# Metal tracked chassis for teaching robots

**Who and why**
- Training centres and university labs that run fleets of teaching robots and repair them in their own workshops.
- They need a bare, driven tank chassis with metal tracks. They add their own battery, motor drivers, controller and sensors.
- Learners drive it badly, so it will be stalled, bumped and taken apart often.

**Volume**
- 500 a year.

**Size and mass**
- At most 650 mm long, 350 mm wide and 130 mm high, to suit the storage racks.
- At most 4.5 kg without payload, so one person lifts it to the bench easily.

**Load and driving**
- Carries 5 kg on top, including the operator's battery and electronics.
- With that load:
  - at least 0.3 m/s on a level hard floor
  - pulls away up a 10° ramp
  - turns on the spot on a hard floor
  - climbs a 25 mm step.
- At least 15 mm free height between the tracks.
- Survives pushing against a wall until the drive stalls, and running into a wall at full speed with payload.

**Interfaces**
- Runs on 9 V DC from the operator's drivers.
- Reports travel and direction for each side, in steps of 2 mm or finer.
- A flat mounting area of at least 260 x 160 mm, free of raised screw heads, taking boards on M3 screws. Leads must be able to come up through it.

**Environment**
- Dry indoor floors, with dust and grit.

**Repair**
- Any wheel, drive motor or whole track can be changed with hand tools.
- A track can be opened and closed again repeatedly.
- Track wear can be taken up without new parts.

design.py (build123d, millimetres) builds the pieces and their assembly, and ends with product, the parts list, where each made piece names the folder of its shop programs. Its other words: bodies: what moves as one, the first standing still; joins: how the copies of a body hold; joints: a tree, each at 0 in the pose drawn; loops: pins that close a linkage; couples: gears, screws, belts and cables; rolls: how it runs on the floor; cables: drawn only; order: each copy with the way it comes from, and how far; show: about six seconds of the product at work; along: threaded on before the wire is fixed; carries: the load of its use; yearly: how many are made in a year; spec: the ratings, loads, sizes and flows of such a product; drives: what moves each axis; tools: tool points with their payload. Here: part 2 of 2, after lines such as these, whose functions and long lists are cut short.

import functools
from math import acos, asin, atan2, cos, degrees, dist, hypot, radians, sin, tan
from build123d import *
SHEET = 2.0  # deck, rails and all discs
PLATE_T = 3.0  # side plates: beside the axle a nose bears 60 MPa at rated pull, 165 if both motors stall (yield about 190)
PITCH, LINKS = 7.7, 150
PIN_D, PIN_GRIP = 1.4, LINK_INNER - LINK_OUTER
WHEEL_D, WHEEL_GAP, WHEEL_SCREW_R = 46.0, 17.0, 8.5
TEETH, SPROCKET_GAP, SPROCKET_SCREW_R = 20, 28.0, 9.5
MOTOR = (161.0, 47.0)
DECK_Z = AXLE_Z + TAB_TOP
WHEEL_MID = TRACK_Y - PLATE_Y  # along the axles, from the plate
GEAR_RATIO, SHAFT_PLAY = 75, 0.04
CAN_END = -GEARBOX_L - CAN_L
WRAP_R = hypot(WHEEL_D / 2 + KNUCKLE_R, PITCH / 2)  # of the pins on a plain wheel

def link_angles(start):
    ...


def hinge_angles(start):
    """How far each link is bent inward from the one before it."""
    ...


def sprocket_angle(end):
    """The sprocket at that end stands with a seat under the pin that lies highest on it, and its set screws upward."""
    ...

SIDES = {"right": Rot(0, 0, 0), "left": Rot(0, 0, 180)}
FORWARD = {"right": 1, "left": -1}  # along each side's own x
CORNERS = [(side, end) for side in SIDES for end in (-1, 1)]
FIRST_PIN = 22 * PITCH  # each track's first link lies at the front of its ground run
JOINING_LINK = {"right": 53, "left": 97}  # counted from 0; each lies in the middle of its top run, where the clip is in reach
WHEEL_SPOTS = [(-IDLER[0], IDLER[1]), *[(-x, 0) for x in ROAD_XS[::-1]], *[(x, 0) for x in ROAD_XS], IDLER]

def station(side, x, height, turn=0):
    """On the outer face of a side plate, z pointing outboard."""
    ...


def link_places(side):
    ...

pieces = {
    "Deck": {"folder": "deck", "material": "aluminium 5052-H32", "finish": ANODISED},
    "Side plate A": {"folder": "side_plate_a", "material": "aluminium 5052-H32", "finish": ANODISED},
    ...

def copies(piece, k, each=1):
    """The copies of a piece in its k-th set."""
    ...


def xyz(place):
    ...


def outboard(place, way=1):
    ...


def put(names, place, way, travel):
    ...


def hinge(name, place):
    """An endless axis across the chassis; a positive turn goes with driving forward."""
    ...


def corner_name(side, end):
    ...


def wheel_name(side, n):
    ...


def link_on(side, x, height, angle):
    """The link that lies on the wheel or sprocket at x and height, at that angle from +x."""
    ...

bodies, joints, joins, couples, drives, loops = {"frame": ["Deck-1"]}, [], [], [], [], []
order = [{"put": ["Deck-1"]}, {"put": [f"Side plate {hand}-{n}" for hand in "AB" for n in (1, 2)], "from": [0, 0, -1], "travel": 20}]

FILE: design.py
# A rail under each edge of the deck carries the bending between the front and the rear plate; its captive nuts hold all four screws on one line
for k, side in enumerate(SIDES):
    rail, nuts = f"Deck rail-{k + 1}", copies("Deck nut", k, 4)
    joins += [[nut, rail, "press"] for nut in nuts]
    order += [{"group": f"{side} rail", "steps": [{"put": [rail]}, {"put": nuts, "from": [0, 0, -1], "travel": 12}]},
              {"put": [f"@{side} rail"], "from": [0, 0, -1], "travel": 20},
              {"put": copies("Deck screw", k, 4), "from": [0, 0, 1], "travel": 14}]

# Four drives: 150 rpm free is 0.385 m/s over the ground; 0.29 N m on each sprocket pulls 47 N in all.
RATED_NM, STALL_NM, FREE_RPM = 0.29, 0.93, 150
FEED = PITCH * TEETH / 360  # of the track, for a degree of a sprocket. The track ties the rear sprocket to the front one
for k, (side, end) in enumerate(CORNERS):
    name, place = corner_name(side, end), station(side, end * MOTOR[0], MOTOR[1], sprocket_angle(end))
    motor, shaft, rotor, magnet, board, fuse, socket, cap, coupling, inner, outer, end_screw = (f"{piece}-{k + 1}" for piece in (
        "Gear motor", "Output shaft", "Motor rotor", "Encoder magnet", "Encoder board", "Motor fuse", "Encoder socket", "Encoder cap",
        "Coupling", "Inner toothed disc", "Outer toothed disc", "Coupling screw"))
    standoffs, screws, set_screws = copies("Long standoff", k, 3), copies("Sprocket screw", k, 6), copies("Set screw", k, 2)
    bodies[f"{name} sprocket"] = [shaft, coupling, inner, outer, end_screw, *standoffs, *screws, *set_screws]
    bodies[f"{name} rotor"] = [rotor, magnet]
    joints += [hinge(f"{name} sprocket", place * Pos(0, 0, -PLATE_T)), hinge(f"{name} rotor", place * Pos(0, 0, CAN_END))]
    couples.append({"follows": f"{name} rotor", "drive": f"{name} sprocket", "ratio": GEAR_RATIO, "between": [rotor, shaft], "unit": True})
    meshing = link_on(side, end * MOTOR[0], MOTOR[1], 90)
    if end == FORWARD[side]:
        couples.append({"follows": f"{side} track", "drive": f"{name} sprocket", "ratio": FEED, "between": [meshing, outer]})
    else:
        couples.append({"follows": f"{name} sprocket", "drive": f"{side} track", "ratio": 1 / FEED, "between": [outer, meshing]})
    drives.append({"joint": f"{name} sprocket", "by": [motor, rotor], "rated": RATED_NM, "peak": STALL_NM, "speed": FREE_RPM * 6, "brake": False})
    joins += [[magnet, rotor, "press"], [board, motor, "solder"], [fuse, board, "solder"], [socket, board, "solder"], [cap, board, "snap"]]
    order += [{"group": f"{name} encoder", "steps": [{"put": [board]}, put([fuse], place, 1, 6), put([socket], place, -1, 6)]},
              {"group": f"{name} motor", "steps": [{"put": [motor, shaft, rotor]}, put([f"@{name} encoder"], place, -1, 12),
                                                   put([magnet], place, -1, 6), put([cap], place, -1, 18)]},
              put([f"@{name} motor"], place, -1, 20), put(copies("Motor screw", k, 2), place, 1, 8),
              {"group": f"{name} sprocket", "steps": [{"put": [outer]}, put(standoffs, place, -1, 5), put(screws[3:], place, 1, 10),
                                                      put([inner], place, -1, 5), put(screws[:3], place, -1, 10),
                                                      put([coupling], place, -1, 42), put([end_screw], place, 1, 10)]},
              put([f"@{name} sprocket"], place, 1, 20), put(set_screws, place * Rot(0, -90, 0), 1, 6)]

# Sixteen road wheels, which the track's ground run turns, and four idlers. A spanner on the axle's foot holds it against both of its screws.
washers = iter(copies("Idler washer", 0, 4))
for k, (side, n) in enumerate((side, n) for side in SIDES for n in range(len(WHEEL_SPOTS))):
    name, place = wheel_name(side, n), station(side, *WHEEL_SPOTS[n])
    discs, outers, inners = (copies(piece, k, 2) for piece in ("Wheel disc", "Bearing outer ring", "Bearing inner ring"))
    standoffs, screws = copies("Short standoff", k, 3), copies("Wheel screw", k, 6)
    bodies[name] = [*discs, *outers, *standoffs, *screws]
    joints.append(hinge(name, place * Pos(0, 0, WHEEL_MID)))
    joins += [[ring, disc, "press"] for ring, disc in zip(outers, discs)]
    x, height = WHEEL_SPOTS[n]
    if not height:
        couples.append({"follows": name, "drive": f"{side} track", "friction": True, "ratio": degrees(2 / WHEEL_D), "between": [discs[0], link_on(side, x, height, -90)]})
    order += [{"group": name, "steps": [{"put": discs[:1]}, put([outers[0], inners[0]], place, -1, 6), put(standoffs, place, 1, 5),
                                        put(screws[:3], place, -1, 10), put(discs[1:], place, 1, 5), put([outers[1], inners[1]], place, 1, 6),
                                        put(copies("Axle", k), place, -1, 26),  # it lines the two bearings up before the last screws go in
                                        put(screws[3:], place, 1, 10), put(copies("End screw", k), place, 1, 8)]},
              put([f"@{name}"], place, 1, 45)]
    if height:
        order.append(put([next(washers)], place, -1, 5))
    order.append(put(copies("Axle screw", k), place, -1, 10))

# Two tracks: every link hinges on the next one's pin.
BEND_OUT, BEND_IN = -51, 42  # where two links meet
for k, side in enumerate(SIDES):
    chain, pins, places = copies("Track link", k, LINKS), copies("Track pin", k, LINKS - 1), link_places(side)
    last, joining_pin, clip = JOINING_LINK[side], f"Joining pin-{k + 1}", f"Pin clip-{k + 1}"
    names, axis = [f"{side} link {n + 1}" for n in range(LINKS)], outboard(station(side, 0, 0))
    pinning = [[pin] for pin in pins]
    pinning.insert(last, [joining_pin, clip])
    bodies |= {name: [one, *its_pin] for name, one, its_pin in zip(names, chain, pinning)}
    joins += [[pin, one, "stake"] for pin, one in zip(pins, chain[:last] + chain[last + 1:])] + [[clip, joining_pin, "clamp"]]
    joints.append({"name": f"{side} track", "type": "slide", "on": "frame", "moves": names[0], "at": xyz(places[0]), "axis": [-1, 0, 0],
                   "range": [-PITCH, 2 * FIRST_PIN + PITCH], "limp": True})
    for n, bent in list(enumerate(hinge_angles(FORWARD[side] * FIRST_PIN)))[1:]:
        joints.append({"name": names[n], "type": "hinge", "on": names[n - 1], "moves": names[n], "at": xyz(places[n]), "axis": axis,
                       "range": [round(BEND_OUT - bent, 1), round(BEND_IN - bent, 1)], "limp": True})
    loops.append({"between": [names[-1], names[0]], "at": xyz(places[0]), "axis": axis})
    # The chain is riveted on the bench, wrapped round its wheels and shut with the joining pin, and the idlers are slid out until it sags 14.5 mm.
    for parity in (0, 1):
        batches = {}
        for one, angle in list(zip(chain, link_angles(FORWARD[side] * FIRST_PIN)))[parity::2]:
            batches.setdefault(round(angle / 10) * 10 % 360, []).append(one)
        order += [put(batch, SIDES[side] * Rot(0, -angle, 0), -1, 12) for angle, batch in batches.items()]
    order += [put(batch, station(side, 0, 0), 1, PIN_GRIP + 5) for batch in (pins, [joining_pin])] + [put([clip], places[last], -1, 5)]


def driven(travel):
    """Where everything stands once the chassis has driven forward by travel."""
    move = {"roll": travel}
    for side in SIDES:
        move[f"{side} front sprocket"] = travel / FEED
        move |= {f"{corner_name(side, end)} idler": degrees(travel / WRAP_R) for end in (-1, 1)}
        drawn, now = hinge_angles(FORWARD[side] * FIRST_PIN), hinge_angles(FORWARD[side] * (FIRST_PIN - travel))
        move |= {f"{side} link {n + 1}": now[n] - drawn[n] for n in range(1, LINKS)}
    return {name: round(value, 4) for name, value in move.items()}


SHOW_SECONDS, SHOW_STEPS = 6, 72
show = [{"move": driven(round(FIRST_PIN * (1 - cos(radians(360 * k / SHOW_STEPS))), 3)), "seconds": SHOW_SECONDS / SHOW_STEPS, "steady": True}
        for k in range(1, SHOW_STEPS + 1)]

# The chassis is sold without battery, driver and stop switch: its circuits end at the four keyed encoder sockets.
#   Motor rail: 9 V from the buyer's H-bridge, one for each side, behind a fuse and the stop switch. Each motor takes 0.2 A free,
#     1.2 A rated and 4.5 A stalled, through poles 1 and 6 of its 6.5 A socket, the board's resettable fuse and heavy tracks, and its two solder tags.
#   Sensor rail: 3.3 or 5 V, 10 mA a board from the buyer's controller, on pole 2, with ground on pole 5.
#   Encoder: two Hall latches on poles 3 and 4, 150 pulses each for a turn of the sprocket, to two inputs of that controller.
#   There is no brake: the driver shorts the winding. No lead crosses a joint.
#   A lead is plugged in below and tied to the grid of holes beside its motor; its loose ends go up through the deck's three round holes.
cables = []

product = {
    "name": "Metal tracked tank chassis, four motors",
    "yearly": 500,
    "pieces": pieces,
    "bodies": bodies,
    "joins": joins,
    "joints": joints,
    "loops": loops,
    "couples": couples,
    "drives": drives,
    "rolls": {"along": [1, 0, 0], "wheels": []},
    "cables": cables,
    "order": order,
    "show": show,
    "tools": [{"on": "Deck-1", "at": [0, 0, DECK_Z + SHEET], "payload_kg": 5}],
    "carries": [{"on": ["Deck-1"], "newtons": 50}],
    "spec": {"size": [546, 311, 115], "grams": 4120, "volts": 9,
             "loads": [{"joint": drive["joint"], "newton_metres": STALL_NM} for drive in drives]},
}
